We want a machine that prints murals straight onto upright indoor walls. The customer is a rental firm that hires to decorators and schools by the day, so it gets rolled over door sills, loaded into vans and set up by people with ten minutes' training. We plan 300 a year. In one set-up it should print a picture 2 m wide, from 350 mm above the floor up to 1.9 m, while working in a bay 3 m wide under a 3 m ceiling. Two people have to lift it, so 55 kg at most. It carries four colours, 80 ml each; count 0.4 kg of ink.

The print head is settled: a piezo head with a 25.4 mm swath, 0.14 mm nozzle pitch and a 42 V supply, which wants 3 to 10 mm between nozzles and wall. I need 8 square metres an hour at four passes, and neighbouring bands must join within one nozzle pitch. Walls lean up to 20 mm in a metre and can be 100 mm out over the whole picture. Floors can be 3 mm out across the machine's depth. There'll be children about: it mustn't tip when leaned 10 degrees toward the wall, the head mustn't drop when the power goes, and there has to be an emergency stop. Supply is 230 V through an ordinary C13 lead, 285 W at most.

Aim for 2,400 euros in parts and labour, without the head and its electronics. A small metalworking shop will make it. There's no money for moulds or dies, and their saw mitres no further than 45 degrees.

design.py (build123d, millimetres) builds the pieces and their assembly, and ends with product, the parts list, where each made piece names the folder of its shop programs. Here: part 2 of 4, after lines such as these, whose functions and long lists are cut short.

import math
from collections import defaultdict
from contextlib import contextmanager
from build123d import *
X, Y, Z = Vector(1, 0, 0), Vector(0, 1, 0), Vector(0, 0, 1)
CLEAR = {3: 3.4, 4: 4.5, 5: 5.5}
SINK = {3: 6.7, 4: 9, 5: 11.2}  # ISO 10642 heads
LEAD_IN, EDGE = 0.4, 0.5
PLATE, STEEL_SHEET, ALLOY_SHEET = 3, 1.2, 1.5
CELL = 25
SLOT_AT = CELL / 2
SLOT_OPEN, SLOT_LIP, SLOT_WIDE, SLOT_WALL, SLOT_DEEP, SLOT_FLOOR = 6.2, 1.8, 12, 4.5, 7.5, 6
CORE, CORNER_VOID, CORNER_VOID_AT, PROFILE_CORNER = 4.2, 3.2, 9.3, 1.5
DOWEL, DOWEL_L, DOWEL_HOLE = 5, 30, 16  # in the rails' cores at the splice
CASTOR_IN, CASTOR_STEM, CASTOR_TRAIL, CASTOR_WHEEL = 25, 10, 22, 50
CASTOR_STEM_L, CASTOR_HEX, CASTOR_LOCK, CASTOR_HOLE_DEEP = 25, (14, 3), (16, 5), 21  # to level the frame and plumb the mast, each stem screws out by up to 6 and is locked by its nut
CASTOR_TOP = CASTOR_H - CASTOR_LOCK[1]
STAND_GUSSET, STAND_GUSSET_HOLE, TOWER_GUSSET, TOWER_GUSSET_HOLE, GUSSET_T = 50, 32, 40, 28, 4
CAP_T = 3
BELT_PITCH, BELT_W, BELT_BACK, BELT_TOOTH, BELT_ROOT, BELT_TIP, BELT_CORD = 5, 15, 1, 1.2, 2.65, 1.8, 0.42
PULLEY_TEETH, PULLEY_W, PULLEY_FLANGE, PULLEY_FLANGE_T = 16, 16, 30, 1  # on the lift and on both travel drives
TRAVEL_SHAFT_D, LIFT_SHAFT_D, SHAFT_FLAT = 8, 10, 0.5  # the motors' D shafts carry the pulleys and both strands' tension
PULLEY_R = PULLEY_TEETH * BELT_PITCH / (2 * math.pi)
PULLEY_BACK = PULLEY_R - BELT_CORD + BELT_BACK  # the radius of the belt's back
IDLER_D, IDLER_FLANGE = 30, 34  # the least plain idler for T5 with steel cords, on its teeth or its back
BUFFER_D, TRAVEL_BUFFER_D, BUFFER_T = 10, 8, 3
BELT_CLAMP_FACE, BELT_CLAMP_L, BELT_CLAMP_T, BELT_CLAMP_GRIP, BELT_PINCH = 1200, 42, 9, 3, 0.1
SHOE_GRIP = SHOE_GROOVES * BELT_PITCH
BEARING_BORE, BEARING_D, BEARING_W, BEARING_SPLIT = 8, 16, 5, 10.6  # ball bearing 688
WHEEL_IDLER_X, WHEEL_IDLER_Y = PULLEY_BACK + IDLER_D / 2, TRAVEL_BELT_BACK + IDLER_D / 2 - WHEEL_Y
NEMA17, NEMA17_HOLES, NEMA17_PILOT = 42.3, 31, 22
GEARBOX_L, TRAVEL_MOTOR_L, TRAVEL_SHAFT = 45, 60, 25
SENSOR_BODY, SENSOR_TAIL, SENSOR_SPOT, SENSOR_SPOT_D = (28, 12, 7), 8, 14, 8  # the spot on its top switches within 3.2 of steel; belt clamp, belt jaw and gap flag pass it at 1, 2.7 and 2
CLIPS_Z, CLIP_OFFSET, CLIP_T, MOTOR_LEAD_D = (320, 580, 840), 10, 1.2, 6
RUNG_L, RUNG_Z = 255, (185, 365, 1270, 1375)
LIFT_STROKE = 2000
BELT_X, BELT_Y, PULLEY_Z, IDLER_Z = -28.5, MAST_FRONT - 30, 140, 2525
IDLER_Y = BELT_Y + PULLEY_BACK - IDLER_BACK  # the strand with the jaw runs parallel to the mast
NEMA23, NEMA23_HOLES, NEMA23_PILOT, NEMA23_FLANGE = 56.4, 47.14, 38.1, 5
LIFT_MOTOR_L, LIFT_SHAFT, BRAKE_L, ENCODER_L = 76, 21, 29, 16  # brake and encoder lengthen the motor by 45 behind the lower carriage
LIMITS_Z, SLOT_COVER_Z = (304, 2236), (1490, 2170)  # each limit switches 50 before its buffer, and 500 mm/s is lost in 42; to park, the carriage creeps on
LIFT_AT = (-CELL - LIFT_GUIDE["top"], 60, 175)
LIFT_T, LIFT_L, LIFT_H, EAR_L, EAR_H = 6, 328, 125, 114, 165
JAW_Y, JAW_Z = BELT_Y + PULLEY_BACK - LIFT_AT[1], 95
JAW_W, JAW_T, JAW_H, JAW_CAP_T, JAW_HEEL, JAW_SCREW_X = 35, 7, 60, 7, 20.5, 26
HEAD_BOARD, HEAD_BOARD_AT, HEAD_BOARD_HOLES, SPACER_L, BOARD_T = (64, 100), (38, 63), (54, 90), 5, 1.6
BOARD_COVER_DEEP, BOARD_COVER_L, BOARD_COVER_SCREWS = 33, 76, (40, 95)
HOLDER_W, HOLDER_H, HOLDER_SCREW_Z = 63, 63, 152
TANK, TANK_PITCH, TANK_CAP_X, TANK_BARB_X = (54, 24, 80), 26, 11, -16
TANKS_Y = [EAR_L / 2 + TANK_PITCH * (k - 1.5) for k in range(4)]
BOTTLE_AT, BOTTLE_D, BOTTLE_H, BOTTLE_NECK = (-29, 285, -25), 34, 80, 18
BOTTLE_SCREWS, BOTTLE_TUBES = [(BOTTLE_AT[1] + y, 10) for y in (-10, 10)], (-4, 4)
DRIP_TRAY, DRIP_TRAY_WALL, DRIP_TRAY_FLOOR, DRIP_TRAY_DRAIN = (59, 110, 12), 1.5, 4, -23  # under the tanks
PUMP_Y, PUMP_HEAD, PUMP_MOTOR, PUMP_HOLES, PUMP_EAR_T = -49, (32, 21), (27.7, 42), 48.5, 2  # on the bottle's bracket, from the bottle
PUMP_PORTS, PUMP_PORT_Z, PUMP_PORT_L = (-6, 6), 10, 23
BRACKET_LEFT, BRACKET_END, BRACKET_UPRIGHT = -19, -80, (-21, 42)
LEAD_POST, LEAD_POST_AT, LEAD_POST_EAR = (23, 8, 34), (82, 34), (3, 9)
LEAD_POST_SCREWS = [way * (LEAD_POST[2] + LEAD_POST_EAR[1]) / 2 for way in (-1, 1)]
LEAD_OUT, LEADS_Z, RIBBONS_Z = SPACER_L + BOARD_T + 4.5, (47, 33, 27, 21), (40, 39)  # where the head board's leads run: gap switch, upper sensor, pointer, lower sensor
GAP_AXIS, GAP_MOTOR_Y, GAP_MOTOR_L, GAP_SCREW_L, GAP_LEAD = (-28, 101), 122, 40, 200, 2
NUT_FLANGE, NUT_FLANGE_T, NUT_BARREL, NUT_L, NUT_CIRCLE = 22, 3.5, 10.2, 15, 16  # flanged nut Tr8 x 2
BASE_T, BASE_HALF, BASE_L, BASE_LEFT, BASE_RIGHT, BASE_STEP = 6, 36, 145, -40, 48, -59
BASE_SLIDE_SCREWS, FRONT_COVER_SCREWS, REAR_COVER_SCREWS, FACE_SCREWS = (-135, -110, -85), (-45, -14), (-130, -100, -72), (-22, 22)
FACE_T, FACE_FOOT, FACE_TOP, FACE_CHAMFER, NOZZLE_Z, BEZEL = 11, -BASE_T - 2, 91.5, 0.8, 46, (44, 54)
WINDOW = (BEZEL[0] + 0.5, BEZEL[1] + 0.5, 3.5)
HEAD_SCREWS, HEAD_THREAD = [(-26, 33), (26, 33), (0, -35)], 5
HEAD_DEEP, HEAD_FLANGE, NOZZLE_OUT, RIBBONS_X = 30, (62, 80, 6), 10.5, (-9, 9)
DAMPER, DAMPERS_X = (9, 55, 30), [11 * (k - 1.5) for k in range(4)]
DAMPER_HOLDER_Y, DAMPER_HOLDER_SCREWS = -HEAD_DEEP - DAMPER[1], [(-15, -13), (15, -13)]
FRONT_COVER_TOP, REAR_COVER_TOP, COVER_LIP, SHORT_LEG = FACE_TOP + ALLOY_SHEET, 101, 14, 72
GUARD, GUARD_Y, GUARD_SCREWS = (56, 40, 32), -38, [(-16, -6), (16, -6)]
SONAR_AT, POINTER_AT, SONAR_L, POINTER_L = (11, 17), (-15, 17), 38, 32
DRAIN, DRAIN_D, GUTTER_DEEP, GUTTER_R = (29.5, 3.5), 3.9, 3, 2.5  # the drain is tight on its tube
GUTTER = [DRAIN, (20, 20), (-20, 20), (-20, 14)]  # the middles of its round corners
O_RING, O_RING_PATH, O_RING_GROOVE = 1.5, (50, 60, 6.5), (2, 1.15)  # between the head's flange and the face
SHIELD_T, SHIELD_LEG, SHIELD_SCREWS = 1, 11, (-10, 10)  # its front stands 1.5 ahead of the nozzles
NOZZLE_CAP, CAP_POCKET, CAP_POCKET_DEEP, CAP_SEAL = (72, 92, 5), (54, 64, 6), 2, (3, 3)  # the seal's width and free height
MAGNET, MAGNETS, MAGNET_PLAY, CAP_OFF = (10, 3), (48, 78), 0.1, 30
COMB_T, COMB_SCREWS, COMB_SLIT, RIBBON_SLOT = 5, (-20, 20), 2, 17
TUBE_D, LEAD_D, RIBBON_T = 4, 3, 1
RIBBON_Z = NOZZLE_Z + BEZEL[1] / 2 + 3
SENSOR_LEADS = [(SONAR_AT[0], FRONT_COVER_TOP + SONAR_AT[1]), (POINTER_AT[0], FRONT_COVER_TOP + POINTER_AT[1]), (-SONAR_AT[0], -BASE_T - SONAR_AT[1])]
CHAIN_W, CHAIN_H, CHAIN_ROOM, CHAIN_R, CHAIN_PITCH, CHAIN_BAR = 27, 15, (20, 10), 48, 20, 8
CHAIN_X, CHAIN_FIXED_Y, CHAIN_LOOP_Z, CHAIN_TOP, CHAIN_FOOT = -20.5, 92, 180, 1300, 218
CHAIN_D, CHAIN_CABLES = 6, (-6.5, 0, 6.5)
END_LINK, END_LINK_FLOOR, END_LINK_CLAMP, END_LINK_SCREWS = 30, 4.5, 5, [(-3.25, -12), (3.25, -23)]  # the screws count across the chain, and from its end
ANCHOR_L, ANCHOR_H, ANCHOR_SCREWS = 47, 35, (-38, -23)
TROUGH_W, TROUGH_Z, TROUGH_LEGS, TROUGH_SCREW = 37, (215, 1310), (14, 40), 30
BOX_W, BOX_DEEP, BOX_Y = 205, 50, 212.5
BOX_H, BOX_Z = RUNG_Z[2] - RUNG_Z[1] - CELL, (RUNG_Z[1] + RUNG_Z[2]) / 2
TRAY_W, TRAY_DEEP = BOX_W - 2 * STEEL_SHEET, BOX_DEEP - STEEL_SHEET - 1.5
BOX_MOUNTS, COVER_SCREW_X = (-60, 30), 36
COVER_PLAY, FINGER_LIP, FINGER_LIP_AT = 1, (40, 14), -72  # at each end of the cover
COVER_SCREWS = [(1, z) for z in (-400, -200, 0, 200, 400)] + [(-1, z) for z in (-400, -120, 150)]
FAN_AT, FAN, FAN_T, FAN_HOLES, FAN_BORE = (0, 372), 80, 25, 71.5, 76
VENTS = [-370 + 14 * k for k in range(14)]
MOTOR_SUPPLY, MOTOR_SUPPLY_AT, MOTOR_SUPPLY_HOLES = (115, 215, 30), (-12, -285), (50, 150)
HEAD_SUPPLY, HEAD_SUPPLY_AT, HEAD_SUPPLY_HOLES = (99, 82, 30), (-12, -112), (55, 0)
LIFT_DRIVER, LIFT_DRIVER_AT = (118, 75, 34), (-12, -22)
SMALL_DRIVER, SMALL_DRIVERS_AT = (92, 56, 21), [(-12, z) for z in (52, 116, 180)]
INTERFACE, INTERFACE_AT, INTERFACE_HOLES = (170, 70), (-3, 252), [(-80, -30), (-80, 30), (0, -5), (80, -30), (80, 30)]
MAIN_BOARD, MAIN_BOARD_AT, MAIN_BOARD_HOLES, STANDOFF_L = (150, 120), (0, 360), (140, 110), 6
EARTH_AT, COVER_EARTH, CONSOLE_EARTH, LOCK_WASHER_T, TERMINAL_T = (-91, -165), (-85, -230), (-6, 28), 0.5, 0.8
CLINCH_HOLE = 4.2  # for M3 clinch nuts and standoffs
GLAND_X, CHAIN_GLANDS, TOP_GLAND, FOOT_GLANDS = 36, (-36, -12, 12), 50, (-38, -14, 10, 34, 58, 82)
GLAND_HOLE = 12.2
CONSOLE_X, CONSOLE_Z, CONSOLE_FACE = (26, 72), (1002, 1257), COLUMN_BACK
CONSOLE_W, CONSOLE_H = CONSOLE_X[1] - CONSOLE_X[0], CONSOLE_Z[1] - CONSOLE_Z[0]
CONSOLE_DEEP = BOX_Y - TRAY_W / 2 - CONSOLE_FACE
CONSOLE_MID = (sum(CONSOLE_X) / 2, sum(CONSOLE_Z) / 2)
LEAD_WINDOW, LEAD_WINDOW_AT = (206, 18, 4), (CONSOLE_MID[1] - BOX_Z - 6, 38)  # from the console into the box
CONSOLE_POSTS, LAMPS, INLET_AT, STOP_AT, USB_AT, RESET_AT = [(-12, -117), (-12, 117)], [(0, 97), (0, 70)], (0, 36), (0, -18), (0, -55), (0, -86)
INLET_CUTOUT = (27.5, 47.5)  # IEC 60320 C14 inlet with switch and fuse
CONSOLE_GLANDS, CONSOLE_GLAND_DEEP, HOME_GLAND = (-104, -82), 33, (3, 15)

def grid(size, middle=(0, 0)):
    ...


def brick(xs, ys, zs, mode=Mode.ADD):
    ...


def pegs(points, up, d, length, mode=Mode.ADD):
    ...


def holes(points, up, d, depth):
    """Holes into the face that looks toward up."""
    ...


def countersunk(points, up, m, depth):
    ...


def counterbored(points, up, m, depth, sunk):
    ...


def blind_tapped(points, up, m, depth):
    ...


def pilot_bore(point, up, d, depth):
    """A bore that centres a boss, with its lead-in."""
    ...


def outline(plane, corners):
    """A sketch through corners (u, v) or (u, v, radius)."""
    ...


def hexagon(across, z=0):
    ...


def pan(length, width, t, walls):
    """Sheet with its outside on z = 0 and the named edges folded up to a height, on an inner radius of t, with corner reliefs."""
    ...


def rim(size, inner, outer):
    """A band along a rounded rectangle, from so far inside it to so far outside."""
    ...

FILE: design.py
def make_head_face():
    """Carries the print head, whose nozzles lie sunk in its window. Ink drips from the bezel into the gutter, whose floor falls to the drain."""
    with BuildPart() as face:
        extrude(outline(Plane.XZ, [(-BASE_HALF, FACE_FOOT), (BASE_HALF, FACE_FOOT), (BASE_HALF, FACE_TOP, 2), (-BASE_HALF, FACE_TOP, 2)]), -FACE_T)
        chamfer(face.edges().group_by(Axis.Y)[-1], FACE_CHAMFER)
        with BuildSketch(Plane.XZ):
            with Locations((0, NOZZLE_Z)):
                RectangleRounded(*WINDOW)
        extrude(amount=-FACE_T, mode=Mode.SUBTRACT)
        with BuildSketch(Plane.XZ.offset(-FACE_T)):
            Polygon(*GUTTER, align=None)
            offset(amount=GUTTER_R)
        extrude(amount=GUTTER_DEEP, mode=Mode.SUBTRACT)
        extrude(Pos(0, 0, NOZZLE_Z) * (Plane.XZ * rim(O_RING_PATH, O_RING_GROOVE[0] / 2, O_RING_GROOVE[0] / 2)), -O_RING_GROOVE[1], mode=Mode.SUBTRACT)
        holes([(DRAIN[0], 0, DRAIN[1])], -Y, DRAIN_D, FACE_T)
        blind_tapped([(x, 0, NOZZLE_Z + z) for x, z in HEAD_SCREWS], -Y, 3, HEAD_THREAD)
        countersunk([(x, FACE_T, -BASE_T / 2) for x in FACE_SCREWS], Y, 3, FACE_T)
        blind_tapped([(x, FACE_T / 2, FACE_TOP) for x in FACE_SCREWS], Z, 3, 7)
        blind_tapped([(x, FACE_T / 2, FACE_FOOT) for x in SHIELD_SCREWS], -Z, 3, 6)
    return face.part


def make_nozzle_shield():
    """Its front lies on z = 0, and y is up from the nozzles' middle. It meets the wall before they do, is the gutter's front wall, and takes the cap's magnets."""
    t, low, high = SHIELD_T, FACE_FOOT - NOZZLE_Z, FRONT_COVER_TOP - NOZZLE_Z
    with BuildPart() as shield:
        add(Pos(0, (low + high) / 2, 0) * pan(2 * BASE_HALF, high - low + 2 * t, t, {"+y": SHIELD_LEG, "-y": SHIELD_LEG}))
        with BuildSketch():
            RectangleRounded(*WINDOW)
        extrude(amount=t, mode=Mode.SUBTRACT)
        holes([(x, high, t + FACE_T / 2) for x in FACE_SCREWS], -Y, CLEAR[3], t)
        holes([(x, low, t + FACE_T / 2) for x in SHIELD_SCREWS], Y, CLEAR[3], t)
    return shield.part


def make_nozzle_cap():
    """Its rim lies on z = 0. It keeps the nozzles wet; with it on, the pump draws ink through dampers and head. It is taken off to print."""
    with BuildPart() as cap:
        with BuildSketch():
            RectangleRounded(*NOZZLE_CAP[:2], 3)
        extrude(amount=NOZZLE_CAP[2])
        with BuildSketch():
            RectangleRounded(*CAP_POCKET)
        extrude(amount=CAP_POCKET_DEEP, mode=Mode.SUBTRACT)
        holes([(x, y, 0) for x, y in grid(MAGNETS)], -Z, MAGNET[0] + MAGNET_PLAY, MAGNET[1])
    return cap.part


def make_cap_seal():
    """Self-adhesive closed-cell foam, drawn at its free height. Squeezing it by a third takes 25 N, and the four magnets pull 40 N."""
    with BuildPart() as seal:
        extrude(rim(CAP_POCKET, CAP_SEAL[0], 0), CAP_SEAL[1])
    return seal.part


def make_lead_comb():
    """On the base's rear edge; x and y are the head's x and z. It grips tubes, leads and, in a wrap of foam tape, the ribbons, so that nothing pulls on barbs and sockets"""
    (_, high), _, (left, low) = SENSOR_LEADS
    foot, side, top = -BASE_T - 1, BASE_HALF - 2, high + 5
    with BuildPart() as comb:
        with BuildSketch():
            add(outline(Plane.XY, [(-side, foot, 2), (left - 6, foot, 3), (left - 6, low - 5, 2), (left + 6, low - 5, 2), (left + 6, foot, 3), (side, foot, 2), (side, 10, 4), (23, 36, 10), (21, top, 3), (-21, top, 3), (-23, 36, 10), (-side, 10, 4)]))
            with Locations(DRAIN, *[(x, NOZZLE_Z) for x in DAMPERS_X]):
                Circle(TUBE_D / 2, mode=Mode.SUBTRACT)
            with Locations(*[(x, RIBBON_Z) for x in RIBBONS_X]):
                Rectangle(RIBBON_SLOT - 0.5, RIBBON_T, mode=Mode.SUBTRACT)
            with Locations(*SENSOR_LEADS):
                Circle(LEAD_D / 2, mode=Mode.SUBTRACT)
            with Locations(*[(x, z + math.copysign(5, z)) for x, z in SENSOR_LEADS]):
                Rectangle(COMB_SLIT, 10, mode=Mode.SUBTRACT)
            with Locations(*[(x, -BASE_T / 2) for x in COMB_SCREWS]):
                Circle(CLEAR[3] / 2, mode=Mode.SUBTRACT)
        extrude(amount=COMB_T)
    return comb.part


def make_lead_post():
    """Grips the same leads and ribbons where they leave the head board; x points out from the lift plate, and y up"""
    (out, wide, high), (ear_t, ear) = LEAD_POST, LEAD_POST_EAR
    half = [(0, high / 2 + ear), (ear_t, high / 2 + ear), (ear_t, high / 2, 1), (out, high / 2, 1)]
    with BuildPart() as post:
        with BuildSketch(Plane.XY.offset(-wide / 2)):
            add(outline(Plane.XY, half + [(x, -y, *r) for x, y, *r in half[::-1]]))
            with Locations(*[(LEAD_OUT, z - LEAD_POST_AT[1]) for z in LEADS_Z]):
                Circle(LEAD_D / 2, mode=Mode.SUBTRACT)
                Rectangle(out, COMB_SLIT, align=(Align.MIN, Align.CENTER), mode=Mode.SUBTRACT)
            with Locations((LEAD_OUT, sum(RIBBONS_Z) / 2 - LEAD_POST_AT[1])):
                Rectangle(RIBBON_SLOT, 2 * RIBBON_T, mode=Mode.SUBTRACT)
        extrude(amount=wide)
        holes([(ear_t, y, 0) for y in LEAD_POST_SCREWS], X, CLEAR[3], ear_t)
    return post.part


FRONT_COVER_L, REAR_COVER_L = FACE_T - SHIELD_T - BASE_STEP - 1, BASE_L + BASE_STEP
FRONT_COVER_Y, REAR_COVER_Y, REAR_COVER_X = FACE_T - SHIELD_T - FRONT_COVER_L / 2, BASE_STEP - REAR_COVER_L / 2, (BASE_LEFT + BASE_HALF) / 2


def make_front_cover():
    """Folded upside down: its top lies on z = 0, and its lip hangs over the side cover."""
    t, high = ALLOY_SHEET, FRONT_COVER_TOP + BASE_T + 2
    with BuildPart() as cover:
        add(Pos(-0.6 * t, 0, 0) * pan(2 * BASE_HALF + 3.2 * t, FRONT_COVER_L, t, {"+x": high, "-x": COVER_LIP}))
        holes([(BASE_HALF + t, y - FRONT_COVER_Y, FRONT_COVER_TOP + BASE_T / 2) for y in FRONT_COVER_SCREWS], X, CLEAR[3], t)
        holes([(x, GUARD_Y + y - FRONT_COVER_Y, t) for x, y in GUARD_SCREWS], Z, CLINCH_HOLE, t)
        holes([(x, FACE_T / 2 - FRONT_COVER_Y, t) for x in FACE_SCREWS], Z, CLEAR[3], t)
    return cover.part


def make_side_cover():
    """Closes the head toward the mast; x and y are the head's y and z."""
    with BuildPart() as cover:
        with BuildSketch():
            with Locations((FRONT_COVER_Y, -BASE_T - 2)):
                RectangleRounded(FRONT_COVER_L, FACE_TOP + BASE_T, 1.5, align=(Align.CENTER, Align.MIN))
            with Locations(*[(y, -BASE_T / 2) for y in FRONT_COVER_SCREWS]):
                Circle(CLEAR[3] / 2, mode=Mode.SUBTRACT)
        extrude(amount=ALLOY_SHEET)
    return cover.part


def make_rear_cover():
    """Folded upside down; its long leg is screwed to the base, the short one faces the slide."""
    t, wide = ALLOY_SHEET, BASE_HALF - BASE_LEFT + 2 * ALLOY_SHEET
    with BuildPart() as cover:
        add(pan(wide, REAR_COVER_L, t, {"+x": REAR_COVER_TOP + BASE_T + 2, "-x": SHORT_LEG}))
        holes([(wide / 2, y - REAR_COVER_Y, REAR_COVER_TOP + BASE_T / 2) for y in REAR_COVER_SCREWS], X, CLEAR[3], t)
    return cover.part


def make_sensor_guard():
    wide, long, high = GUARD
    with BuildPart() as guard:
        add(pan(wide, long, ALLOY_SHEET, {"+y": high, "+x": high, "-x": high}))
        holes([(x, y, 0) for x, y in GUARD_SCREWS], -Z, CLEAR[3], ALLOY_SHEET)
        for (x, z), d in ((SONAR_AT, 18.2), (POINTER_AT, 12.2)):
            holes([(x, long / 2, z)], Y, d, ALLOY_SHEET)
    return guard.part


def make_damper_holder():
    """Keeps the dampers on the head's spigots; its origin lies under the face that they bear on."""
    with BuildPart() as holder:
        add(Pos(0, -10, 0) * pan(50, 20, ALLOY_SHEET, {"+y": NOZZLE_Z + 10}))
        holes([(x, y, 0) for x, y in DAMPER_HOLDER_SCREWS], -Z, CLEAR[3], ALLOY_SHEET)
        holes([(x, 0, NOZZLE_Z) for x in DAMPERS_X], Y, 5, ALLOY_SHEET)
    return holder.part


def make_board_cover():
    """Its face lies on z = 0; x and y are the lift plate's y and z."""
    t, long, high = ALLOY_SHEET, BOARD_COVER_L + 2 * ALLOY_SHEET, LIFT_H - 1 + ALLOY_SHEET
    screw = BOARD_COVER_DEEP - LIFT_T / 2
    with BuildPart() as cover:
        add(Pos(long / 2 - t, high / 2 - t, 0) * pan(long, high, t, {"-x": BOARD_COVER_DEEP + 2, "-y": BOARD_COVER_DEEP + 2, "+x": 12}))
        holes([(0, z, screw) for z in BOARD_COVER_SCREWS], X, CLEAR[3], t)
        holes([(HEAD_BOARD_AT[0], 0, screw)], Y, CLEAR[3], t)
    return cover.part


def make_tank_holder():
    with BuildPart() as holder:
        add(pan(HOLDER_W, EAR_L, ALLOY_SHEET, dict.fromkeys(("+y", "-y", "+x", "-x"), HOLDER_H)))
        holes([(HOLDER_W / 2, y - EAR_L / 2, HOLDER_SCREW_Z - LIFT_H) for y in (TANKS_Y[0], TANKS_Y[-1])], X, CLEAR[3], ALLOY_SHEET)
        holes([(DRIP_TRAY_DRAIN, 0, 0)], -Z, CLEAR[5], ALLOY_SHEET)
        with BuildSketch(Plane.YZ.offset(-HOLDER_W / 2)):  # the ink levels show through these
            with Locations(*[(y - EAR_L / 2, HOLDER_H / 2 + DRIP_TRAY_FLOOR) for y in TANKS_Y]):
                SlotOverall(42, 9, rotation=90)
        extrude(amount=ALLOY_SHEET, mode=Mode.SUBTRACT)
    return holder.part


def make_drip_tray():
    """The tanks stand in it. What is spilt drains between the middle two to the waste bottle, clear of the head board"""
    wide, long, high = DRIP_TRAY
    with BuildPart() as tray:
        with BuildSketch():
            RectangleRounded(wide, long, 4 + DRIP_TRAY_WALL)
        extrude(amount=high)
        chamfer(tray.edges().group_by(Axis.Z)[0], 1)
        with BuildSketch(Plane.XY.offset(DRIP_TRAY_FLOOR)):
            RectangleRounded(wide - 2 * DRIP_TRAY_WALL, long - 2 * DRIP_TRAY_WALL, 4)
        extrude(amount=high, mode=Mode.SUBTRACT)
        holes([(DRIP_TRAY_DRAIN, 0, 0)], -Z, 5, DRIP_TRAY_FLOOR)
    return tray.part


def make_bottle_bracket():
    """Its origin is the bottle's axis, on the underside. The pump hangs beside the bottle."""
    t, reach, (upright, high) = ALLOY_SHEET, -LIFT_T - BOTTLE_AT[0], BRACKET_UPRIGHT
    with BuildPart() as bracket:
        add(Pos((reach + BRACKET_LEFT) / 2, (BOTTLE_D / 2 + BRACKET_END) / 2, 0) * pan(reach - BRACKET_LEFT, BOTTLE_D / 2 - BRACKET_END, t, {"+x": high}))
        brick((reach - 3 * t, reach), (BRACKET_END, upright), (0, high), Mode.SUBTRACT)  # round the lift's lower stop
        holes([(0, 0, 0)], -Z, BOTTLE_NECK + 0.4, t)
        holes([(0, PUMP_Y, 0)], -Z, PUMP_MOTOR[0] + 0.5, t)
        holes([(x, y, 0) for x, y in grid((0, PUMP_HOLES), (0, PUMP_Y))], -Z, CLINCH_HOLE, t)
        holes([(reach, y - BOTTLE_AT[1], z - BOTTLE_AT[2]) for y, z in BOTTLE_SCREWS], X, CLEAR[3], t)
    return bracket.part


def make_chain_anchor():
    """Lies on the lift plate, with y up; the chain's end link is screwed to the upright's inner face, at x = 0."""
    t = ALLOY_SHEET
    with BuildPart() as anchor:
        add(Pos(t - ANCHOR_L / 2, 0, 0) * pan(ANCHOR_L, END_LINK, t, {"+x": ANCHOR_H}))
        holes([(x, 0, 0) for x in ANCHOR_SCREWS], -Z, CLEAR[4], t)
        holes([(0, END_LINK / 2 + z, CHAIN_X - LIFT_AT[0] + x) for x, z in END_LINK_SCREWS], -X, CLEAR[3], t)
    return anchor.part


def make_chain_trough():
    """Its web lies on z = 0; the long leg at -x is screwed to the cross members, and the chain's fixed end to the web."""
    with BuildPart() as trough:
        add(pan(TROUGH_W, TROUGH_Z[1] - TROUGH_Z[0], STEEL_SHEET, {"+x": TROUGH_LEGS[0], "-x": TROUGH_LEGS[1]}))
        holes([(-TROUGH_W / 2, z - sum(TROUGH_Z) / 2, TROUGH_SCREW) for z in RUNG_Z[1:3]], -X, CLEAR[5], STEEL_SHEET)
        holes([(-TROUGH_W / 2 - CHAIN_X + x, CHAIN_TOP + z - sum(TROUGH_Z) / 2, 0) for x, z in END_LINK_SCREWS], -Z, CLEAR[3], STEEL_SHEET)
    return trough.part


# ---------------------------------------------------------------- electronics box


def driver_screws(size, middle):
    return grid((size[0] - 7, 0), middle)


DRIVERS = [("Lift driver", LIFT_DRIVER, LIFT_DRIVER_AT)] + [("Small driver", SMALL_DRIVER, middle) for middle in SMALL_DRIVERS_AT]
DRIVER_STUDS = [spot for _, size, middle in DRIVERS for spot in driver_screws(size, middle)]
BOARD_STANDOFFS = [(INTERFACE_AT[0] + x, INTERFACE_AT[1] + y) for x, y in INTERFACE_HOLES] + grid(MAIN_BOARD_HOLES, MAIN_BOARD_AT)


def make_box_tray():
    """Its back lies on z = 0, x points to the wall and y up. The operator's side runs on as the console's back."""
    t, side = STEEL_SHEET, -TRAY_W / 2
    with BuildPart() as tray:
        add(pan(TRAY_W, BOX_H, t, dict.fromkeys(("+y", "-y", "+x", "-x"), TRAY_DEEP)))
        brick((side, side + t), (CONSOLE_Z[0] - BOX_Z, BOX_H / 2 - t - 0.3), (TRAY_DEEP, CONSOLE_X[1]))
        for points, d in ((grid(MOTOR_SUPPLY_HOLES, MOTOR_SUPPLY_AT), CLEAR[4]), (grid(HEAD_SUPPLY_HOLES, HEAD_SUPPLY_AT), CLEAR[3]), (DRIVER_STUDS, 3), ([EARTH_AT], 4), (BOARD_STANDOFFS, CLINCH_HOLE)):
            holes([(x, y, t) for x, y in points], Z, d, t)
        for way, glands in ((1, [*CHAIN_GLANDS, TOP_GLAND]), (-1, FOOT_GLANDS)):
            holes([(x, way * BOX_H / 2, SLOT_AT) for x in BOX_MOUNTS], way * Y, CLEAR[5], t)
            holes([(x, way * BOX_H / 2, GLAND_X) for x in glands], way * Y, GLAND_HOLE, t)
        for way, y in COVER_SCREWS:
            holes([(way * TRAY_W / 2, y, COVER_SCREW_X)], way * X, CLINCH_HOLE, t)
        holes([(side, CONSOLE_MID[1] + v - BOX_Z, CONSOLE_MID[0] + u) for u, v in CONSOLE_POSTS], -X, CLEAR[3], t)
        with BuildSketch(Plane.YZ.offset(side)):
            with Locations(LEAD_WINDOW_AT):
                RectangleRounded(*LEAD_WINDOW)
            with Locations(*[(y, 17) for y in VENTS]):
                SlotOverall(20, 5, rotation=90)
        extrude(amount=t, mode=Mode.SUBTRACT)
    return tray.part


def make_box_cover():
    """Its front lies on z = 0, x points to the operator and y up. The tray's sides spring into their open corners as it goes on. It is pulled off by a lip at each end."""
    t, long = STEEL_SHEET, BOX_H - 2 * COVER_PLAY
    with BuildPart() as cover:
        add(pan(BOX_W, long, t, {"-x": BOX_DEEP - 2, "+x": 22}))
        with BuildSketch():
            with Locations((-FINGER_LIP_AT, 0)):
                RectangleRounded(FINGER_LIP[0], long + 2 * FINGER_LIP[1], 6)
        extrude(amount=t)
        brick((BOX_W / 2 - 4 * t, BOX_W / 2), (CONSOLE_Z[0] - BOX_Z - 2, BOX_H / 2), (0, BOX_DEEP), Mode.SUBTRACT)  # round the console
        holes([(*FAN_AT, t)], Z, FAN_BORE, t)
        holes([(-COVER_EARTH[0], COVER_EARTH[1], t)], Z, 4, t)
        holes([(x, y, t) for x, y in grid((FAN_HOLES, FAN_HOLES), FAN_AT)], Z, 5.2, t)
        for way, y in COVER_SCREWS:
            holes([(-way * BOX_W / 2, y, BOX_DEEP - COVER_SCREW_X)], -way * X, CLEAR[3], t)
    return cover.part


def make_console():
    """Its face lies on z = 0, x points to the operator's left and y up."""
    t = STEEL_SHEET
    with BuildPart() as console:
        add(pan(CONSOLE_W, CONSOLE_H, t, dict.fromkeys(("+y", "-y", "+x", "-x"), CONSOLE_DEEP)))
        for points, d in ((CONSOLE_POSTS, CLEAR[3]), (LAMPS, 8.2), ([STOP_AT, USB_AT, RESET_AT], 16.2)):
            holes([(-u, v, t) for u, v in points], Z, d, t)
        with BuildSketch():
            with Locations(INLET_AT):
                RectangleRounded(*INLET_CUTOUT, 2)
        extrude(amount=t, mode=Mode.SUBTRACT)
        holes([(-CONSOLE_W / 2, v, CONSOLE_GLAND_DEEP) for v in CONSOLE_GLANDS], -X, GLAND_HOLE, t)
        holes([(CONSOLE_W / 2, *CONSOLE_EARTH)], X, 4, t)
        holes([(-HOME_GLAND[0], -CONSOLE_H / 2, HOME_GLAND[1])], -Y, GLAND_HOLE, t)
    return console.part


def make_interface_board():
    """Stop relays, soft start, fuses, switches for brake and pump, 5 V rail and the plugs for drivers and sensors"""
    with BuildPart() as board:
        with BuildSketch():
            Rectangle(*INTERFACE)
            with Locations(*INTERFACE_HOLES):
                Circle(3.2 / 2, mode=Mode.SUBTRACT)
        extrude(amount=BOARD_T)
    return board.part


# ---------------------------------------------------------------- standard parts


def shank(d, length):
    pegs([(0, 0, 0)], -Z, d, length)


def make_cap_screw(d, length):
    """ISO 4762"""
    head, key = {3: (5.5, 2.5), 4: (7, 3), 5: (8.5, 4)}[d]
    with BuildPart() as screw:
        shank(d, length)
        pegs([(0, 0, 0)], Z, head, d)
        extrude(hexagon(key, d), -0.55 * d, mode=Mode.SUBTRACT)
    return screw.part


def make_button_screw(d, length):
    """ISO 7380"""
    head, high, key = 1.9 * d, 0.55 * d, {3: 2, 4: 2.5, 5: 3}[d]
    with BuildPart() as screw:
        with BuildSketch(Plane.XZ):
            with BuildLine():
                Polyline((0.2 * head, high), (0, high), (0, -length), (d / 2, -length), (d / 2, 0), (head / 2, 0), (head / 2, 0.15 * high))
                RadiusArc((head / 2, 0.15 * high), (0.2 * head, high), -head / 2)
            make_face()
        revolve(axis=Axis.Z)
        extrude(hexagon(key, high), -0.7 * high, mode=Mode.SUBTRACT)
    return screw.part


def make_sunk_screw(d, length):
    """ISO 10642"""
    with BuildPart() as screw:
        revolve(outline(Plane.XZ, [(0, 0), (0, -length), (d / 2, -length), (d / 2, (d - SINK[d]) / 2), (SINK[d] / 2, 0)]), Axis.Z)
        extrude(hexagon({3: 2, 4: 2.5, 5: 3}[d]), -0.44 * d, mode=Mode.SUBTRACT)
    return screw.part


def make_tapping_screw(d, length):
    head, high = 1.9 * d, 0.83 * d
    with BuildPart() as screw:
        revolve(outline(Plane.XZ, [(0, high), (0, -length), (0.1 * d, -length), (d / 2, 0.8 * d - length), (d / 2, 0), (head / 2, 0), (head / 2, 0.55 * high), (0.33 * head, high)]), Axis.Z)
        for wide, long in ((0.1 * d, 0.45 * d), (0.45 * d, 0.1 * d)):
            brick((-wide, wide), (-long, long), (high / 2, high), Mode.SUBTRACT)
    return screw.part


def make_set_screw(d, length):
    """ISO 4026"""
    with BuildPart() as screw:
        shank(d, length)
        extrude(hexagon(d / 2), -0.6 * d, mode=Mode.SUBTRACT)
    return screw.part


def make_nut(d, across, high):
    with BuildPart() as nut:
        extrude(hexagon(across), high)
        holes([(0, 0, high)], Z, d, high)
    return nut.part

def make_sleeve(d, bore, length):
    with BuildPart() as sleeve:
        pegs([(0, 0, 0)], Z, d, length)
        if bore:
            holes([(0, 0, length)], Z, bore, length)
    return sleeve.part


def make_hammer_nut(d):
    """For slot 6, drawn turned: its shoulders bear on z = 0, the slot runs along x. Two corners are round, so that it turns one way. A coil on the slot's floor keeps it where it is put."""
    half = 2.9
    with BuildPart() as nut:
        extrude(outline(Plane.XY, [(-half, -5, 2.6), (half, -5), (half, 5, 2.6), (-half, 5)]), -3.1)
        extrude(outline(Plane.XY, [(-half, -half, 2.6), (half, -half), (half, half, 2.6), (-half, half)]), 1.3)
        holes([(0, 0, 1.3)], Z, d, 4.4)
        add(Pos(0, 0, SLOT_LIP - SLOT_DEEP) * make_sleeve(5.7, 5.2, SLOT_DEEP - SLOT_LIP - 3.1))
    return nut.part


def make_gusset(leg, wide, hole, rows):
    """Die-cast corner bracket; its legs lie along x and z from the corner."""
    with BuildPart() as gusset:
        extrude(outline(Plane.XZ, [(0, 0), (leg, 0), (leg, GUSSET_T + 1), (GUSSET_T + 1, leg), (0, leg)]), wide / 2, both=True)
        brick((GUSSET_T, leg), (3 - wide / 2, wide / 2 - 3), (GUSSET_T, leg), Mode.SUBTRACT)
        holes([(x, y, 0) for x in {hole, SLOT_AT if len(rows) == 1 else hole} for y in rows], -Z, CLEAR[5], GUSSET_T)
        holes([(0, y, hole) for y in rows], -X, CLEAR[5], GUSSET_T)
    return gusset.part


def make_end_cap():
    with BuildPart() as cap:
        with BuildSketch():
            RectangleRounded(2 * CELL, CELL, PROFILE_CORNER)
        extrude(amount=CAP_T)
        chamfer(cap.edges().group_by(Axis.Z)[-1], 0.6)
        pegs([(x, 0, 0) for x in (-SLOT_AT, SLOT_AT)], -Z, CORE + 0.08, 8)  # ribbed pegs, drawn plain over their ribs
    return cap.part


def make_buffer(d):
    with BuildPart() as buffer:
        Cone(0.42 * d, d / 2, BUFFER_T, align=(Align.CENTER, Align.CENTER, Align.MAX))
    return buffer.part


CASTOR_AXLE_Z, CASTOR_RIM = CASTOR_WHEEL / 2 - CASTOR_TOP, 38


def make_castor_head():
    across, high = CASTOR_HEX
    with BuildPart() as head:
        pegs([(0, 0, -high)], -Z, 36, 4)
        fillet(head.edges().sort_by(Axis.Z)[-1], 2)
        pegs([(0, 0, -high)], -Z, 12, 8.4)
        pegs([(0, 0, -high - 6.4)], -Z, 17, 2)  # the king pin's riveted end
        extrude(hexagon(across), -high)
        pegs([(0, 0, 0)], Z, CASTOR_STEM, CASTOR_STEM_L)
    return head.part


def make_castor_fork():
    top, t, inside = -CASTOR_HEX[1] - 4.2, 2, 22
    with BuildPart() as fork:
        pegs([(0, 0, top)], -Z, 36, t)
        for side in (-1, 1):
            extrude(outline(Plane.XZ.offset(side * (inside + t) / 2), [(-12, top), (-12, top - 6), (CASTOR_TRAIL - 5, CASTOR_AXLE_Z - 8, 5), (CASTOR_TRAIL + 10, CASTOR_AXLE_Z - 8, 6), (12, top)]), t / 2, both=True)
            pegs([(CASTOR_TRAIL, side * (inside / 2 + t), CASTOR_AXLE_Z)], side * Y, 10, 2.4)
        pegs([(CASTOR_TRAIL, -inside / 2, CASTOR_AXLE_Z)], Y, 6, inside)
        extrude(outline(Plane.XZ, [(10, -10), (10, -13), (46, -13), (62, -7), (78, -7), (78, 0), (62, -1), (44, -10)]), inside / 2, both=True)  # brake pedal, released and drawn in one with the fork
        holes([(0, 0, top)], Z, 12.2, t)
    return fork.part


def make_castor_wheel():
    half = [(3.1, 10.8), (7, 10.8), (7, 4.5), (16, 4.5), (17, 9), (CASTOR_RIM / 2, 9)]
    with BuildPart() as wheel:
        revolve(outline(Plane.XY, half + [(r, -y) for r, y in half[::-1]]), Axis.Y)
    return wheel.part


def make_castor_tyre():
    with BuildPart() as tyre:
        revolve(outline(Plane.XY, [(CASTOR_RIM / 2, 9), (CASTOR_WHEEL / 2, 9, 3.6), (CASTOR_WHEEL / 2, -9, 3.6), (CASTOR_RIM / 2, -9)]), Axis.Y)
    return tyre.part


def tooth(s):
    """A belt tooth's corners: along the belt, and height above the land."""
    return [(s - BELT_ROOT / 2, 0), (s - BELT_TIP / 2, BELT_TOOTH), (s + BELT_TIP / 2, BELT_TOOTH), (s + BELT_ROOT / 2, 0)]


def make_travel_belt():
    """Its back lies on y = 0. It is drawn straight from clamp to clamp, and the bight that runs through the drive as a piece that travels with the tower"""
    end = BELT_CLAMP_FACE + SHOE_GRIP
    teeth = [(s, -BELT_BACK - h) for k in range(2 * end // BELT_PITCH) for s, h in tooth(BELT_PITCH * (k + 0.5) - end)]
    with BuildPart() as belt:
        extrude(outline(Plane.XY.offset(-BELT_W / 2), [(end, -BELT_BACK), (end, 0), (-end, 0), (-end, -BELT_BACK)] + teeth), BELT_W)
    return belt.part


def make_travel_belt_bight():
    """A quarter turn round each idler on its back, and half a turn round the wheel, at the origin, with eight teeth in mesh."""
    r, top, leg = IDLER_D / 2, math.pi * PULLEY_R / 2, -WHEEL_IDLER_Y
    cord = r + BELT_BACK - BELT_CORD

    def point(s, h):
        side, s = math.copysign(1, s), abs(s)
        if s < top + leg:
            turn, radius = min(s, top) / PULLEY_R, PULLEY_R - BELT_CORD - h
            return side * radius * math.sin(turn), radius * math.cos(turn) - max(s - top, 0)
        turn, radius = (s - top - leg) / cord, r + BELT_BACK + h
        return side * (WHEEL_IDLER_X - radius * math.cos(turn)), -leg - radius * math.sin(turn)

    count = int((top + leg + math.pi * cord / 2) / BELT_PITCH)
    inside = [point(*corner) for k in range(-count, count + 1) for corner in tooth(k * BELT_PITCH)]
    with BuildPart() as bight:
        with BuildSketch(Plane.XY.offset(-BELT_W / 2)):
            Circle(PULLEY_BACK)
            Rectangle(2 * PULLEY_BACK, leg, align=(Align.CENTER, Align.MAX))
            with Locations((0, -leg)):
                Rectangle(2 * WHEEL_IDLER_X, r - 0.1, align=(Align.CENTER, Align.MAX))
            with Locations((-WHEEL_IDLER_X, -leg), (WHEEL_IDLER_X, -leg)):
                Circle(r, mode=Mode.SUBTRACT)
            add(outline(Plane.XY, inside + [(0, -leg - IDLER_D)]), mode=Mode.SUBTRACT)
        extrude(amount=BELT_W)
    return bight.part


def make_lift_belt():
    """Round the pulley at the origin and the idler above it. Its two ends meet in the jaw."""
    span, aside = IDLER_Z - PULLEY_Z, IDLER_Y - BELT_Y
    lean, cord = 2 * math.atan(-aside / span), PULLEY_R - aside
    wrap, over = (math.pi - lean) * PULLEY_R, (math.pi + lean) * cord

    def point(s, h):
        """s counts from the pulley's rim at the jaw's side: down round it, up the far strand, and over the idler."""
        if s < wrap + span:
            turn, r, run, (y, z) = min(max(s, 0), wrap) / PULLEY_R, PULLEY_R, min(s, 0) + max(s - wrap, 0), (0, 0)
        else:
            turn, r, run, (y, z) = math.pi - lean + min(s - wrap - span, over) / cord, cord, max(s - wrap - span - over, 0), (aside, span)
        r -= BELT_CORD + h
        return y + r * math.cos(turn) - run * math.sin(turn), z - r * math.sin(turn) - run * math.cos(turn)

    jaw_low = LIFT_AT[2] + JAW_Z - JAW_H / 2 - PULLEY_Z  # drawn as one loop, and smooth where the jaw passes
    last = wrap + over + 2 * span - jaw_low - LIFT_STROKE - JAW_H
    inside = [point(*corner) for k in range(1 - int(jaw_low // BELT_PITCH), int(last // BELT_PITCH)) for corner in tooth(k * BELT_PITCH)]
    back = [point(s, -BELT_BACK) for s in (0, wrap / 2, wrap, wrap + span, wrap + span + over / 2, wrap + span + over)]
    with BuildPart() as belt:
        with BuildSketch(Plane.YZ.offset(-BELT_W / 2)):
            with BuildLine():
                ThreePointArc(*back[:3])
                Line(*back[2:4])
                ThreePointArc(*back[3:])
                Line(back[-1], back[0])
            make_face()
            Polygon(*inside[::-1], align=None, mode=Mode.SUBTRACT)
        extrude(amount=BELT_W, dir=X, clean=False)
    return belt.part


def make_chain_end_link():
    """Its origin is the middle of the chain's end, and its floor looks toward +y. It has two tapped inserts, and a clamp for the cables."""
    room, half = CHAIN_ROOM[0] / 2, CHAIN_H / 2
    with BuildPart() as link:
        brick((-CHAIN_W / 2, CHAIN_W / 2), (-half, half), (-END_LINK, 0))
        brick((-room, room), (-half, half - END_LINK_FLOOR), (-END_LINK, -END_LINK_CLAMP), Mode.SUBTRACT)
        holes([(x, 0, 0) for x in CHAIN_CABLES], Z, CHAIN_D, END_LINK_CLAMP)
        holes([(x, half, z) for x, z in END_LINK_SCREWS], Y, 3, END_LINK_FLOOR)
    return link.part


def make_drag_chain():
    """Its origin is the middle of its loop. Its links are drawn in one piece with the fixed end link, and as they hang with the carriage parked"""
    ends = {-1: CHAIN_TOP - CHAIN_LOOP_Z - END_LINK, 1: CHAIN_FOOT - CHAIN_LOOP_Z - END_LINK}
    (room, clear), half, bent = CHAIN_ROOM, CHAIN_H / 2, round(math.pi * CHAIN_R / CHAIN_PITCH)
    links = [Pos(-CHAIN_R, z) for z in range(CHAIN_PITCH // 2, ends[-1], CHAIN_PITCH)] + [Rot(0, 0, -180 * (k + 0.5) / bent) * Pos(CHAIN_R, 0) for k in range(bent)]
    with BuildPart() as chain:
        with BuildSketch(Plane.YZ.offset(room / 2), Plane.YZ.offset(-CHAIN_W / 2)):  # side bands
            Circle(CHAIN_R + half)
            Circle(CHAIN_R - half, mode=Mode.SUBTRACT)
            split(bisect_by=Plane.XZ)
            for side, end in ends.items():
                with Locations((side * CHAIN_R, 0)):
                    Rectangle(CHAIN_H, end, align=(Align.CENTER, Align.MIN))
            with Locations(*[link * Pos(0, CHAIN_PITCH / 2) for link in links]):
                Circle(2, mode=Mode.SUBTRACT)
        extrude(amount=(CHAIN_W - room) / 2)
        with BuildSketch(Plane.YZ):  # cross bars
            with Locations(*links):
                with GridLocations((CHAIN_H + clear) / 2, 1, 2, 1):
                    Rectangle((CHAIN_H - clear) / 2 - 0.4, CHAIN_BAR)
        extrude(amount=room / 2, both=True)
        add(Pos(0, -CHAIN_R, ends[-1] + END_LINK) * Rot(0, 0, 180) * make_chain_end_link())
    return chain.part


def toothed_rim(teeth, z):
    """T5 pulley teeth with zero-backlash gaps, one of them on x."""
    r = teeth * BELT_PITCH / (2 * math.pi) - BELT_CORD
    with BuildSketch(Plane.XY.offset(z)) as rim:
        Circle(r)
        with PolarLocations(r, teeth):
            Polygon((0.3, 1.45), (-1.5, 0.7), (-1.5, -0.7), (0.3, -1.45), align=None, mode=Mode.SUBTRACT)
    return rim.sketch


def make_pulley(bore):
    """T5 pulley with flanges and no hub; a set screw along x, sunk between its teeth, bears on the shaft's flat."""
    side = PULLEY_W / 2 + PULLEY_FLANGE_T
    with BuildPart() as pulley:
        extrude(toothed_rim(PULLEY_TEETH, 0), PULLEY_W / 2, both=True)
        pegs([(0, 0, -side), (0, 0, PULLEY_W / 2)], Z, PULLEY_FLANGE, PULLEY_FLANGE_T)
        pilot_bore((0, 0, -side), -Z, bore, 2 * side)
        holes([(PULLEY_R, 0, 0)], X, 4, PULLEY_R)
    return pulley.part


def make_bearing_ring(inner):
    with BuildPart() as ring:
        add(make_sleeve(BEARING_SPLIT, BEARING_BORE, BEARING_W) if inner else make_sleeve(BEARING_D, BEARING_SPLIT + 0.2, BEARING_W))
        chamfer(ring.edges().filter_by(GeomType.CIRCLE).group_by(SortBy.RADIUS)[0 if inner else -1], 0.15)
    return ring.part


def motor_block(side, top, length, corner):
    """A length of a stepper's square body; NEMA 23 has room in its corners for the screws."""
    with BuildPart() as block:
        brick((-side / 2, side / 2), (-side / 2, side / 2), (top - length, top))
        chamfer(block.edges().filter_by(Axis.Z), corner)
        if side == NEMA23 and top < 0:
            for x, y in grid((side, side)):
                brick((x, x * 0.66), (y, y * 0.66), (top - length, top), Mode.SUBTRACT)
    return block.part


def nema17_flange(shaft):
    pegs([(0, 0, 0)], Z, NEMA17_PILOT, 2)
    holes([(0, 0, 2)], Z, shaft + 0.2, 9)
    holes([(x, y, 0) for x, y in grid((NEMA17_HOLES, NEMA17_HOLES))], Z, 3, 4.5)


def nema17_rear(z):
    add(motor_block(NEMA17, z + 9, 9, 4.5))
    brick((NEMA17 / 2, NEMA17 / 2 + 5), (-8, 8), (z + 1, z + 8))  # keyed socket


def make_travel_gearbox():
    with BuildPart() as gearbox:
        add(motor_block(NEMA17, 0, 10, 4.5))
        pegs([(0, 0, 0)], -Z, NEMA17 - 0.3, GEARBOX_L)
        add(motor_block(NEMA17, 12 - GEARBOX_L, 20, 4.5))
        nema17_flange(8)
    return gearbox.part


def make_travel_stator():
    return motor_block(NEMA17, -GEARBOX_L - 8, TRAVEL_MOTOR_L - 17, 6)


def make_travel_motor_cap():
    with BuildPart() as cap:
        nema17_rear(-GEARBOX_L - TRAVEL_MOTOR_L)
    return cap.part


def make_motor_shaft(d, length, inside):
    """Shaft with a flat toward x."""
    with BuildPart() as shaft:
        pegs([(0, 0, -inside)], Z, d, inside + length)
        chamfer(shaft.edges().sort_by(Axis.Z)[-1], 0.5)
        brick((d / 2 - SHAFT_FLAT, d / 2), (-d / 2, d / 2), (3, length), Mode.SUBTRACT)
    return shaft.part


def make_lift_motor_caps():
    with BuildPart() as caps:
        add(motor_block(NEMA23, 0, NEMA23_FLANGE, 3))
        pegs([(0, 0, 0)], Z, NEMA23_PILOT, 1.6)
        holes([(0, 0, 1.6)], Z, LIFT_SHAFT_D + 0.2, 5.6)
        holes([(x, y, 0) for x, y in grid((NEMA23_HOLES, NEMA23_HOLES))], Z, 5.1, NEMA23_FLANGE)
        add(motor_block(NEMA23, 14 - LIFT_MOTOR_L, 14, 4))
    return caps.part


def make_lift_stator():
    return motor_block(NEMA23, -NEMA23_FLANGE, LIFT_MOTOR_L - NEMA23_FLANGE - 14, 4)


def make_lift_brake():
    with BuildPart() as brake:
        pegs([(0, 0, -LIFT_MOTOR_L)], -Z, 56, 4)
        pegs([(0, 0, -LIFT_MOTOR_L)], -Z, 48, 10)
        pegs([(0, 0, -LIFT_MOTOR_L - 10)], -Z, 56, BRAKE_L - 10)
    return brake.part


def make_lift_encoder():
    with BuildPart() as encoder:
        pegs([(0, 0, -LIFT_MOTOR_L - BRAKE_L)], -Z, 44, ENCODER_L)
        fillet(encoder.edges().sort_by(Axis.Z)[0], 2)
    return encoder.part


def make_gap_motor_caps():
    with BuildPart() as caps:
        add(motor_block(NEMA17, 0, 8, 4.5))
        nema17_flange(8)
        nema17_rear(-GAP_MOTOR_L)
    return caps.part


def make_gap_stator():
    return motor_block(NEMA17, -8, GAP_MOTOR_L - 17, 6)


def make_gap_screw():
    with BuildPart() as screw:
        pegs([(0, 0, -6.8)], Z, 8, GAP_SCREW_L + 6.8)
        chamfer(screw.edges().sort_by(Axis.Z)[-1], 0.8)
    return screw.part


def make_gap_nut():
    """The flange's seat lies on z = 0."""
    with BuildPart() as nut:
        pegs([(0, 0, 0)], -Z, NUT_FLANGE, NUT_FLANGE_T)
        pegs([(0, 0, 0)], Z, NUT_BARREL, NUT_L - NUT_FLANGE_T)
        holes([(0, 0, -NUT_FLANGE_T)], -Z, 8, NUT_L)
        holes([(x, y, 0) for x, y in grid((NUT_CIRCLE / math.sqrt(2),) * 2)], Z, 3.5, NUT_FLANGE_T)
    return nut.part


def guide_section(guide, play=0):
    w, h = guide["w"] / 2 + play, guide["h"]
    half = [(w, -play), (w, 0.45 * h), (w - 1, 0.58 * h), (w - 1, 0.68 * h), (w, 0.8 * h), (w, h + play)]
    return outline(Plane.YZ, half + [(-y, z) for y, z in half[::-1]])


def make_guide_rail(guide, length):
    count = (length - 12) // guide["pitch"] + 1
    with BuildPart() as rail:
        extrude(guide_section(guide), length / 2, both=True)
        counterbored([(guide["pitch"] * (k - (count - 1) / 2), 0, guide["h"]) for k in range(count)], Z, 3, guide["h"], 4.5)
    return rail.part


def make_guide_block(guide):
    top, half = guide["top"], guide["block_w"] / 2
    with BuildPart() as block:
        brick((-guide["steel_l"] / 2, guide["steel_l"] / 2), (-half, half), (top / 4, top))
        brick((-guide["block_l"] / 2, guide["block_l"] / 2), (0.4 - half, half - 0.4), (top / 4, top - 0.5))  # end caps with wipers
        extrude(guide_section(guide, 0.04), guide["block_l"], both=True, mode=Mode.SUBTRACT)
        holes([(x, y, top) for x, y in grid(guide["holes"])], Z, 3, guide["deep"])
    return block.part


def make_limit_sensor():
    """Flat inductive switch; its origin lies under the screw, its lead leaves the end at -x, and it senses through the spot on its top."""
    long, wide, high = SENSOR_BODY
    with BuildPart() as sensor:
        brick((-SENSOR_TAIL, long - SENSOR_TAIL), (-wide / 2, wide / 2), (0, high))
        chamfer(sensor.edges().group_by(Axis.Z)[-1], 0.6)
        holes([(0, 0, high)], Z, 3.2, high)
        holes([(SENSOR_SPOT, 0, high)], Z, SENSOR_SPOT_D, 0.1)
    return sensor.part


def make_print_head():
    """Its flange bears on y = 0; the nozzles look toward +y."""
    wide, high, t = HEAD_FLANGE
    with BuildPart() as head:
        with BuildSketch(Plane.XZ.offset(HEAD_DEEP)):
            RectangleRounded(*BEZEL, 3.5)
        extrude(amount=0.5 - HEAD_DEEP - NOZZLE_OUT)
        brick((-wide / 2, wide / 2), (-t, 0), (-high / 2, high / 2))
        holes([(x, 0, z) for x, z in HEAD_SCREWS], Y, 3.2, t)
        pegs([(x, -HEAD_DEEP, 0) for x in DAMPERS_X], -Y, 3, 8)  # ink spigots
        for x in RIBBONS_X:
            brick((x - 8, x + 8), (-HEAD_DEEP, 8 - HEAD_DEEP), (BEZEL[1] / 2, BEZEL[1] / 2 + 6))  # ribbon sockets
    return head.part


def make_nozzle_plate():
    with BuildPart() as plate:
        brick((-16, 16), (NOZZLE_OUT - 0.5, NOZZLE_OUT), (-20, 20))
    return plate.part


def make_damper():
    wide, long, high = DAMPER
    with BuildPart() as damper:
        brick((-wide / 2, wide / 2), (-long, 0), (-high / 2, high / 2))
        fillet(damper.edges().filter_by(Axis.X), 4)
        holes([(wide / 2, -long / 2, 0)], X, 22, 1)  # the film over its chamber
        holes([(0, 0, 0)], Y, 3, 8)
        pegs([(0, -long, 0)], -Y, 3, 8)
    return damper.part


def make_ink_tank():
    wide, long, high = TANK
    with BuildPart() as tank:
        for wall, mode in ((0, Mode.ADD), (1, Mode.SUBTRACT)):
            with BuildSketch(Plane.XY.offset(wall)):
                RectangleRounded(wide - 2 * wall, long - 2 * wall, 4 - wall)
            extrude(amount=high - 2 * wall, mode=mode)
        pegs([(TANK_CAP_X, 0, high)], Z, 16, 12)
        holes([(TANK_CAP_X, 0, high + 12)], Z, 14, 13)
        pegs([(TANK_BARB_X, 0, 4)], Z, 3, high + 4)  # dip tube, and barb for a tube of 2 x 4
        holes([(TANK_BARB_X, 0, high + 8)], Z, 1.6, high + 4)
    return tank.part


def make_screw_cap(neck, tubes=()):
    """With a vent, and holes for tubes."""
    with BuildPart() as cap:
        pegs([(0, 0, 0)], Z, neck + 4, 13)
        chamfer(cap.edges().sort_by(Axis.Z)[-1], 1)
        holes([(0, 0, 0)], -Z, neck, 11)
        holes([(0, 0, 13)], Z, 1, 2)
        for x in tubes:
            holes([(x, 0, 13)], Z, TUBE_D + 0.1, 2)
    return cap.part


def make_ink_pump():
    """Peristaltic; its flange bears on z = 0, the motor hangs below, and the ports point to -x."""
    with BuildPart() as pump:
        with BuildSketch():
            SlotCenterToCenter(PUMP_HOLES, 8, rotation=90)
        extrude(amount=PUMP_EAR_T)
        pegs([(0, 0, 0)], Z, *PUMP_HEAD)
        chamfer(pump.edges().sort_by(Axis.Z)[-1], 1.5)
        pegs([(0, 0, 0)], -Z, *PUMP_MOTOR)
        ports = [(-PUMP_PORT_L, y, PUMP_PORT_Z) for y in PUMP_PORTS]
        pegs(ports, X, 3, PUMP_PORT_L)
        holes(ports, -X, 1.6, 10)
        holes([(x, y, 0) for x, y in grid((0, PUMP_HOLES))], -Z, 3.2, PUMP_EAR_T)
    return pump.part


def make_hose_barb():
    """For a tube of 2 x 4; its hexagon bears on z = 0."""
    with BuildPart() as barb:
        shank(5, ALLOY_SHEET + DRIP_TRAY_FLOOR)
        extrude(hexagon(7), 3)
        pegs([(0, 0, 3)], Z, 3, 7)
        holes([(0, 0, 10)], Z, 1.8, 16)
    return barb.part


def make_o_ring():
    """Laid into its groove, whose floor is z = 0."""
    with BuildSketch() as path:
        RectangleRounded(*O_RING_PATH)
    with BuildPart() as ring:
        with BuildSketch(Plane.XZ):
            with Locations((O_RING_PATH[0] / 2, O_RING / 2)):
                Circle(O_RING / 2)
        sweep(path=path.sketch.wire())
    return ring.part


def make_dowel():
    with BuildPart() as dowel:
        pegs([(0, 0, 0)], Z, DOWEL, DOWEL_L)
        chamfer(dowel.edges().filter_by(GeomType.CIRCLE), EDGE)
    return dowel.part


def make_waste_bottle():
    """Its shoulder lies on z = 0."""
    r, neck = BOTTLE_D / 2, BOTTLE_NECK / 2
    side = [(0, -BOTTLE_H), (r, -BOTTLE_H, 4), (r, -12, 12), (neck + 3, 0), (neck, 0), (neck, 12), (neck - 1, 12), (neck - 1, -1), (neck + 2.3, -1), (r - 1, -12.2, 11), (r - 1, 1 - BOTTLE_H, 3), (0, 1 - BOTTLE_H)]
    with BuildPart() as bottle:
        revolve(outline(Plane.XZ, side), Axis.Z)
    return bottle.part


def make_barrel(d, length, collar, high, lens):
    """A threaded barrel that goes through a panel on z = 0: sensor, pointer, lamp or socket."""
    with BuildPart() as barrel:
        pegs([(0, 0, 0)], -Z, d, length)
        pegs([(0, 0, 0)], Z, collar, high)
        chamfer(barrel.edges().sort_by(Axis.Z)[-1], 0.5)
        holes([(0, 0, high)], Z, lens, 0.8)
    return barrel.part


def make_usb_socket():
    with BuildPart() as socket:
        add(make_barrel(16, 22, 21, 3, 17))
        brick((-4.25, 4.25), (-3.9, 3.9), (-8, 3), Mode.SUBTRACT)  # USB type B
    return socket.part


def make_stop_button():
    with BuildPart() as button:
        revolve(outline(Plane.XZ, [(0, -28), (8, -28), (8, 0), (10, 0), (10, 5), (7, 5), (7, 13), (15, 13), (15, 27, 6), (0, 27)]), Axis.Z)
        for y in (-4, 4):  # two contacts that open
            brick((-6, -3), (y - 0.3, y + 0.3), (-34, -28))
            brick((3, 6), (y - 0.3, y + 0.3), (-34, -28))
    return button.part


def make_mains_inlet():
    wide, high = INLET_CUTOUT[0] - 0.2, INLET_CUTOUT[1] - 0.2
    with BuildPart() as inlet:
        with BuildSketch():
            RectangleRounded(wide, high, 2)
        extrude(amount=-24)
        with BuildSketch():
            RectangleRounded(31, 51.5, 2)
        extrude(amount=3)
        extrude(outline(Plane.XY.offset(3), [(-12, -22), (12, -22), (12, -10), (8, -6), (-8, -6), (-12, -10)]), -18, mode=Mode.SUBTRACT)
        for x, y in ((-7, -16), (7, -16), (0, -12)):
            brick((x - 1, x + 1), (y - 2, y + 2), (-15, -1))
        brick((-10, 10), (-3, 4), (2, 3), Mode.SUBTRACT)  # fuse drawer
        extrude(outline(Plane.XZ.offset(-9), [(-9, 3), (9, 3), (9, 7), (-9, 4)]), -12)  # rocker
        for x in (-wide / 2, wide / 2):  # snap barbs
            brick((x - 0.6, x + 0.6), (-5, 5), (-4, -STEEL_SHEET))
        for y in (-16, -4, 14):
            brick((-10, -5), (y - 0.4, y + 0.4), (-32, -24))
    return inlet.part


def make_gland(d, across, high, bore):
    with BuildPart() as gland:
        pegs([(0, 0, 0)], -Z, d, 8)
        extrude(hexagon(across), 3.5)
        pegs([(0, 0, 3.5)], Z, d - 0.4, 2)
        revolve(outline(Plane.XZ, [(0, 5.5), (0.55 * across, 5.5), (0.55 * across, high - 5), (0.4 * across, high), (0, high)]), Axis.Z)
        holes([(0, 0, high)], Z, bore, high + 8)
    return gland.part


def make_supply(size, pattern, m, end):
    """Enclosed switching supply; its terminal strip lies along the end that is named."""
    wide, long, high = size
    with BuildPart() as supply:
        brick((-wide / 2, wide / 2), (-long / 2, long / 2), (0, high))
        brick((-wide / 2 + 2, wide / 2 - 2), (end * long / 2, end * (long / 2 - 17)), (8, high), Mode.SUBTRACT)
        brick((-38, 38), (end * (long / 2 - 2), end * (long / 2 - 14)), (8, 18))
        pegs([(9.5 * k, end * (long / 2 - 8), 18) for k in range(-3, 4)], Z, 6, 1.5)
        holes([(x, y, 0) for x, y in grid(pattern)], -Z, m, 5.5)
        with BuildSketch(Plane.XY.offset(high)):
            with Locations((0, -end * 8)):
                with GridLocations(1, 10, 1, (long - 40) // 10):
                    Rectangle(wide - 24, 4)
        extrude(amount=-1, mode=Mode.SUBTRACT)
    return supply.part


def make_driver(size):
    """Stepper driver on its heat sink, with plug-in terminals along the ends of its top."""
    wide, long, high = size
    with BuildPart() as driver:
        brick((-wide / 2, wide / 2), (-long / 2, long / 2), (0, 2.5))
        brick((7 - wide / 2, wide / 2 - 7), (-long / 2, long / 2), (2.5, high - 9))
        brick((18 - wide / 2, wide / 2 - 18), (-long / 2, long / 2), (2.5, high))
        for x in (9 - wide / 2, wide / 2 - 17):
            brick((x, x + 8), (-18, 18), (high - 9, high))
        holes([(x, y, 2.5) for x, y in driver_screws(size, (0, 0))], Z, 3.5, 2.5)
    return driver.part


def make_bought_board(size, pattern):
    with BuildPart() as board:
        with BuildSketch():
            Rectangle(*size)
            with GridLocations(*pattern, 2, 2):
                Circle(3.2 / 2, mode=Mode.SUBTRACT)
        extrude(amount=BOARD_T)
    return board.part


def make_board_parts(parts):
    """Chips and sockets on a bought board: x, y, length, width, height."""
    with BuildPart() as placed:
        for x, y, long, wide, high in parts:
            brick((x - long / 2, x + long / 2), (y - wide / 2, y + wide / 2), (BOARD_T, BOARD_T + high))
    return placed.part


MAIN_BOARD_PARTS = [(0, 0, 23, 23, 2), (30, 10, 10, 22, 1.2), (30, -18, 10, 22, 1.2), (-32, 15, 14, 14, 1.5), (-66, -25, 14, 12, 10), (0, -52, 50, 9, 9), (-54, 52, 20, 9, 9), (66, -25, 9, 22, 9), (-32, -25, 12, 12, 8)]
HEAD_BOARD_PARTS = [(-8, 0, 14, 14, 1.5), (-12, 28, 10, 16, 5), (-12, -28, 10, 16, 5), (26, 0, 8, 24, 9), (26, 27, 6, 22, 9), (26, -27, 6, 22, 9), (6, 24, 8, 8, 10), (6, -24, 8, 8, 10)]


def make_fan_frame():
    with BuildPart() as frame:
        with BuildSketch():
            RectangleRounded(FAN, FAN, 4)
            Circle(FAN_BORE / 2, mode=Mode.SUBTRACT)
            with GridLocations(FAN_HOLES, FAN_HOLES, 2, 2):
                Circle(4.0 / 2, mode=Mode.SUBTRACT)
        extrude(amount=FAN_T)
        pegs([(0, 0, 0)], Z, 35, 3)
        brick((-FAN / 2, FAN / 2), (-1.5, 1.5), (0, 3))
        brick((-1.5, 1.5), (-FAN / 2, FAN / 2), (0, 3))
    return frame.part


def make_fan_rotor():
    with BuildPart() as rotor:
        pegs([(0, 0, 3)], Z, 35, FAN_T - 4)
        with PolarLocations(26, 7):
            with Locations(Location((0, 0, 14), (40, 0, 0))):
                Box(21, 22, 1)
    return rotor.part


def make_fan_guard():
    with BuildPart() as guard:
        with BuildSketch():
            for r in (38, 31, 24, 17, 10):
                Circle(r + 0.8)
                Circle(r - 0.8, mode=Mode.SUBTRACT)
            with PolarLocations(29, 4, 45):
                Rectangle(38, 1.6)
            with GridLocations(FAN_HOLES, FAN_HOLES, 2, 2):
                Circle(4.2)
                Circle(2.6, mode=Mode.SUBTRACT)
        extrude(amount=1.6)
    return guard.part


def make_console_post():
    """Hexagon standoff, tapped M3 at both ends."""
    long = CONSOLE_DEEP - STEEL_SHEET
    with BuildPart() as post:
        extrude(hexagon(5.5), long)
        holes([(0, 0, long)], Z, 3, 8)
        holes([(0, 0, 0)], -Z, 3, 8)
    return post.part


def make_clinch_nut():
    with BuildPart() as nut:
        pegs([(0, 0, 0)], Z, 6.3, 1.5)
        shank(CLINCH_HOLE, 0.9)
        holes([(0, 0, 1.5)], Z, 3, 2.4)
    return nut.part


def make_cable_clip():
    """P-clip; its origin lies under the screw, and the lead runs along x."""
    r = MOTOR_LEAD_D / 2 + CLIP_T
    with BuildPart() as clip:
        brick((-5, 5), (-CLIP_OFFSET, 5), (0, 2 * CLIP_T))
        pegs([(-5, -CLIP_OFFSET, r)], X, 2 * r, 10)
        holes([(5, -CLIP_OFFSET, r)], X, MOTOR_LEAD_D, 10)
        holes([(0, 0, 0)], -Z, CLEAR[4], 2 * CLIP_T)
    return clip.part


def make_slot_cover():
    """Snaps under the lips of a slot that runs along x, flush with the profile's face on z = 0."""
    w = SLOT_OPEN / 2
    half = [(w, 0), (w, -SLOT_LIP), (w + 0.4, -SLOT_LIP), (w - 0.3, -SLOT_LIP - 1), (w - 0.8, -SLOT_LIP - 1), (w - 0.8, -0.8)]
    with BuildPart() as cover:
        extrude(outline(Plane.YZ, half + [(-y, z) for y, z in half[::-1]]), SLOT_COVER_Z[1] - SLOT_COVER_Z[0])
    return cover.part
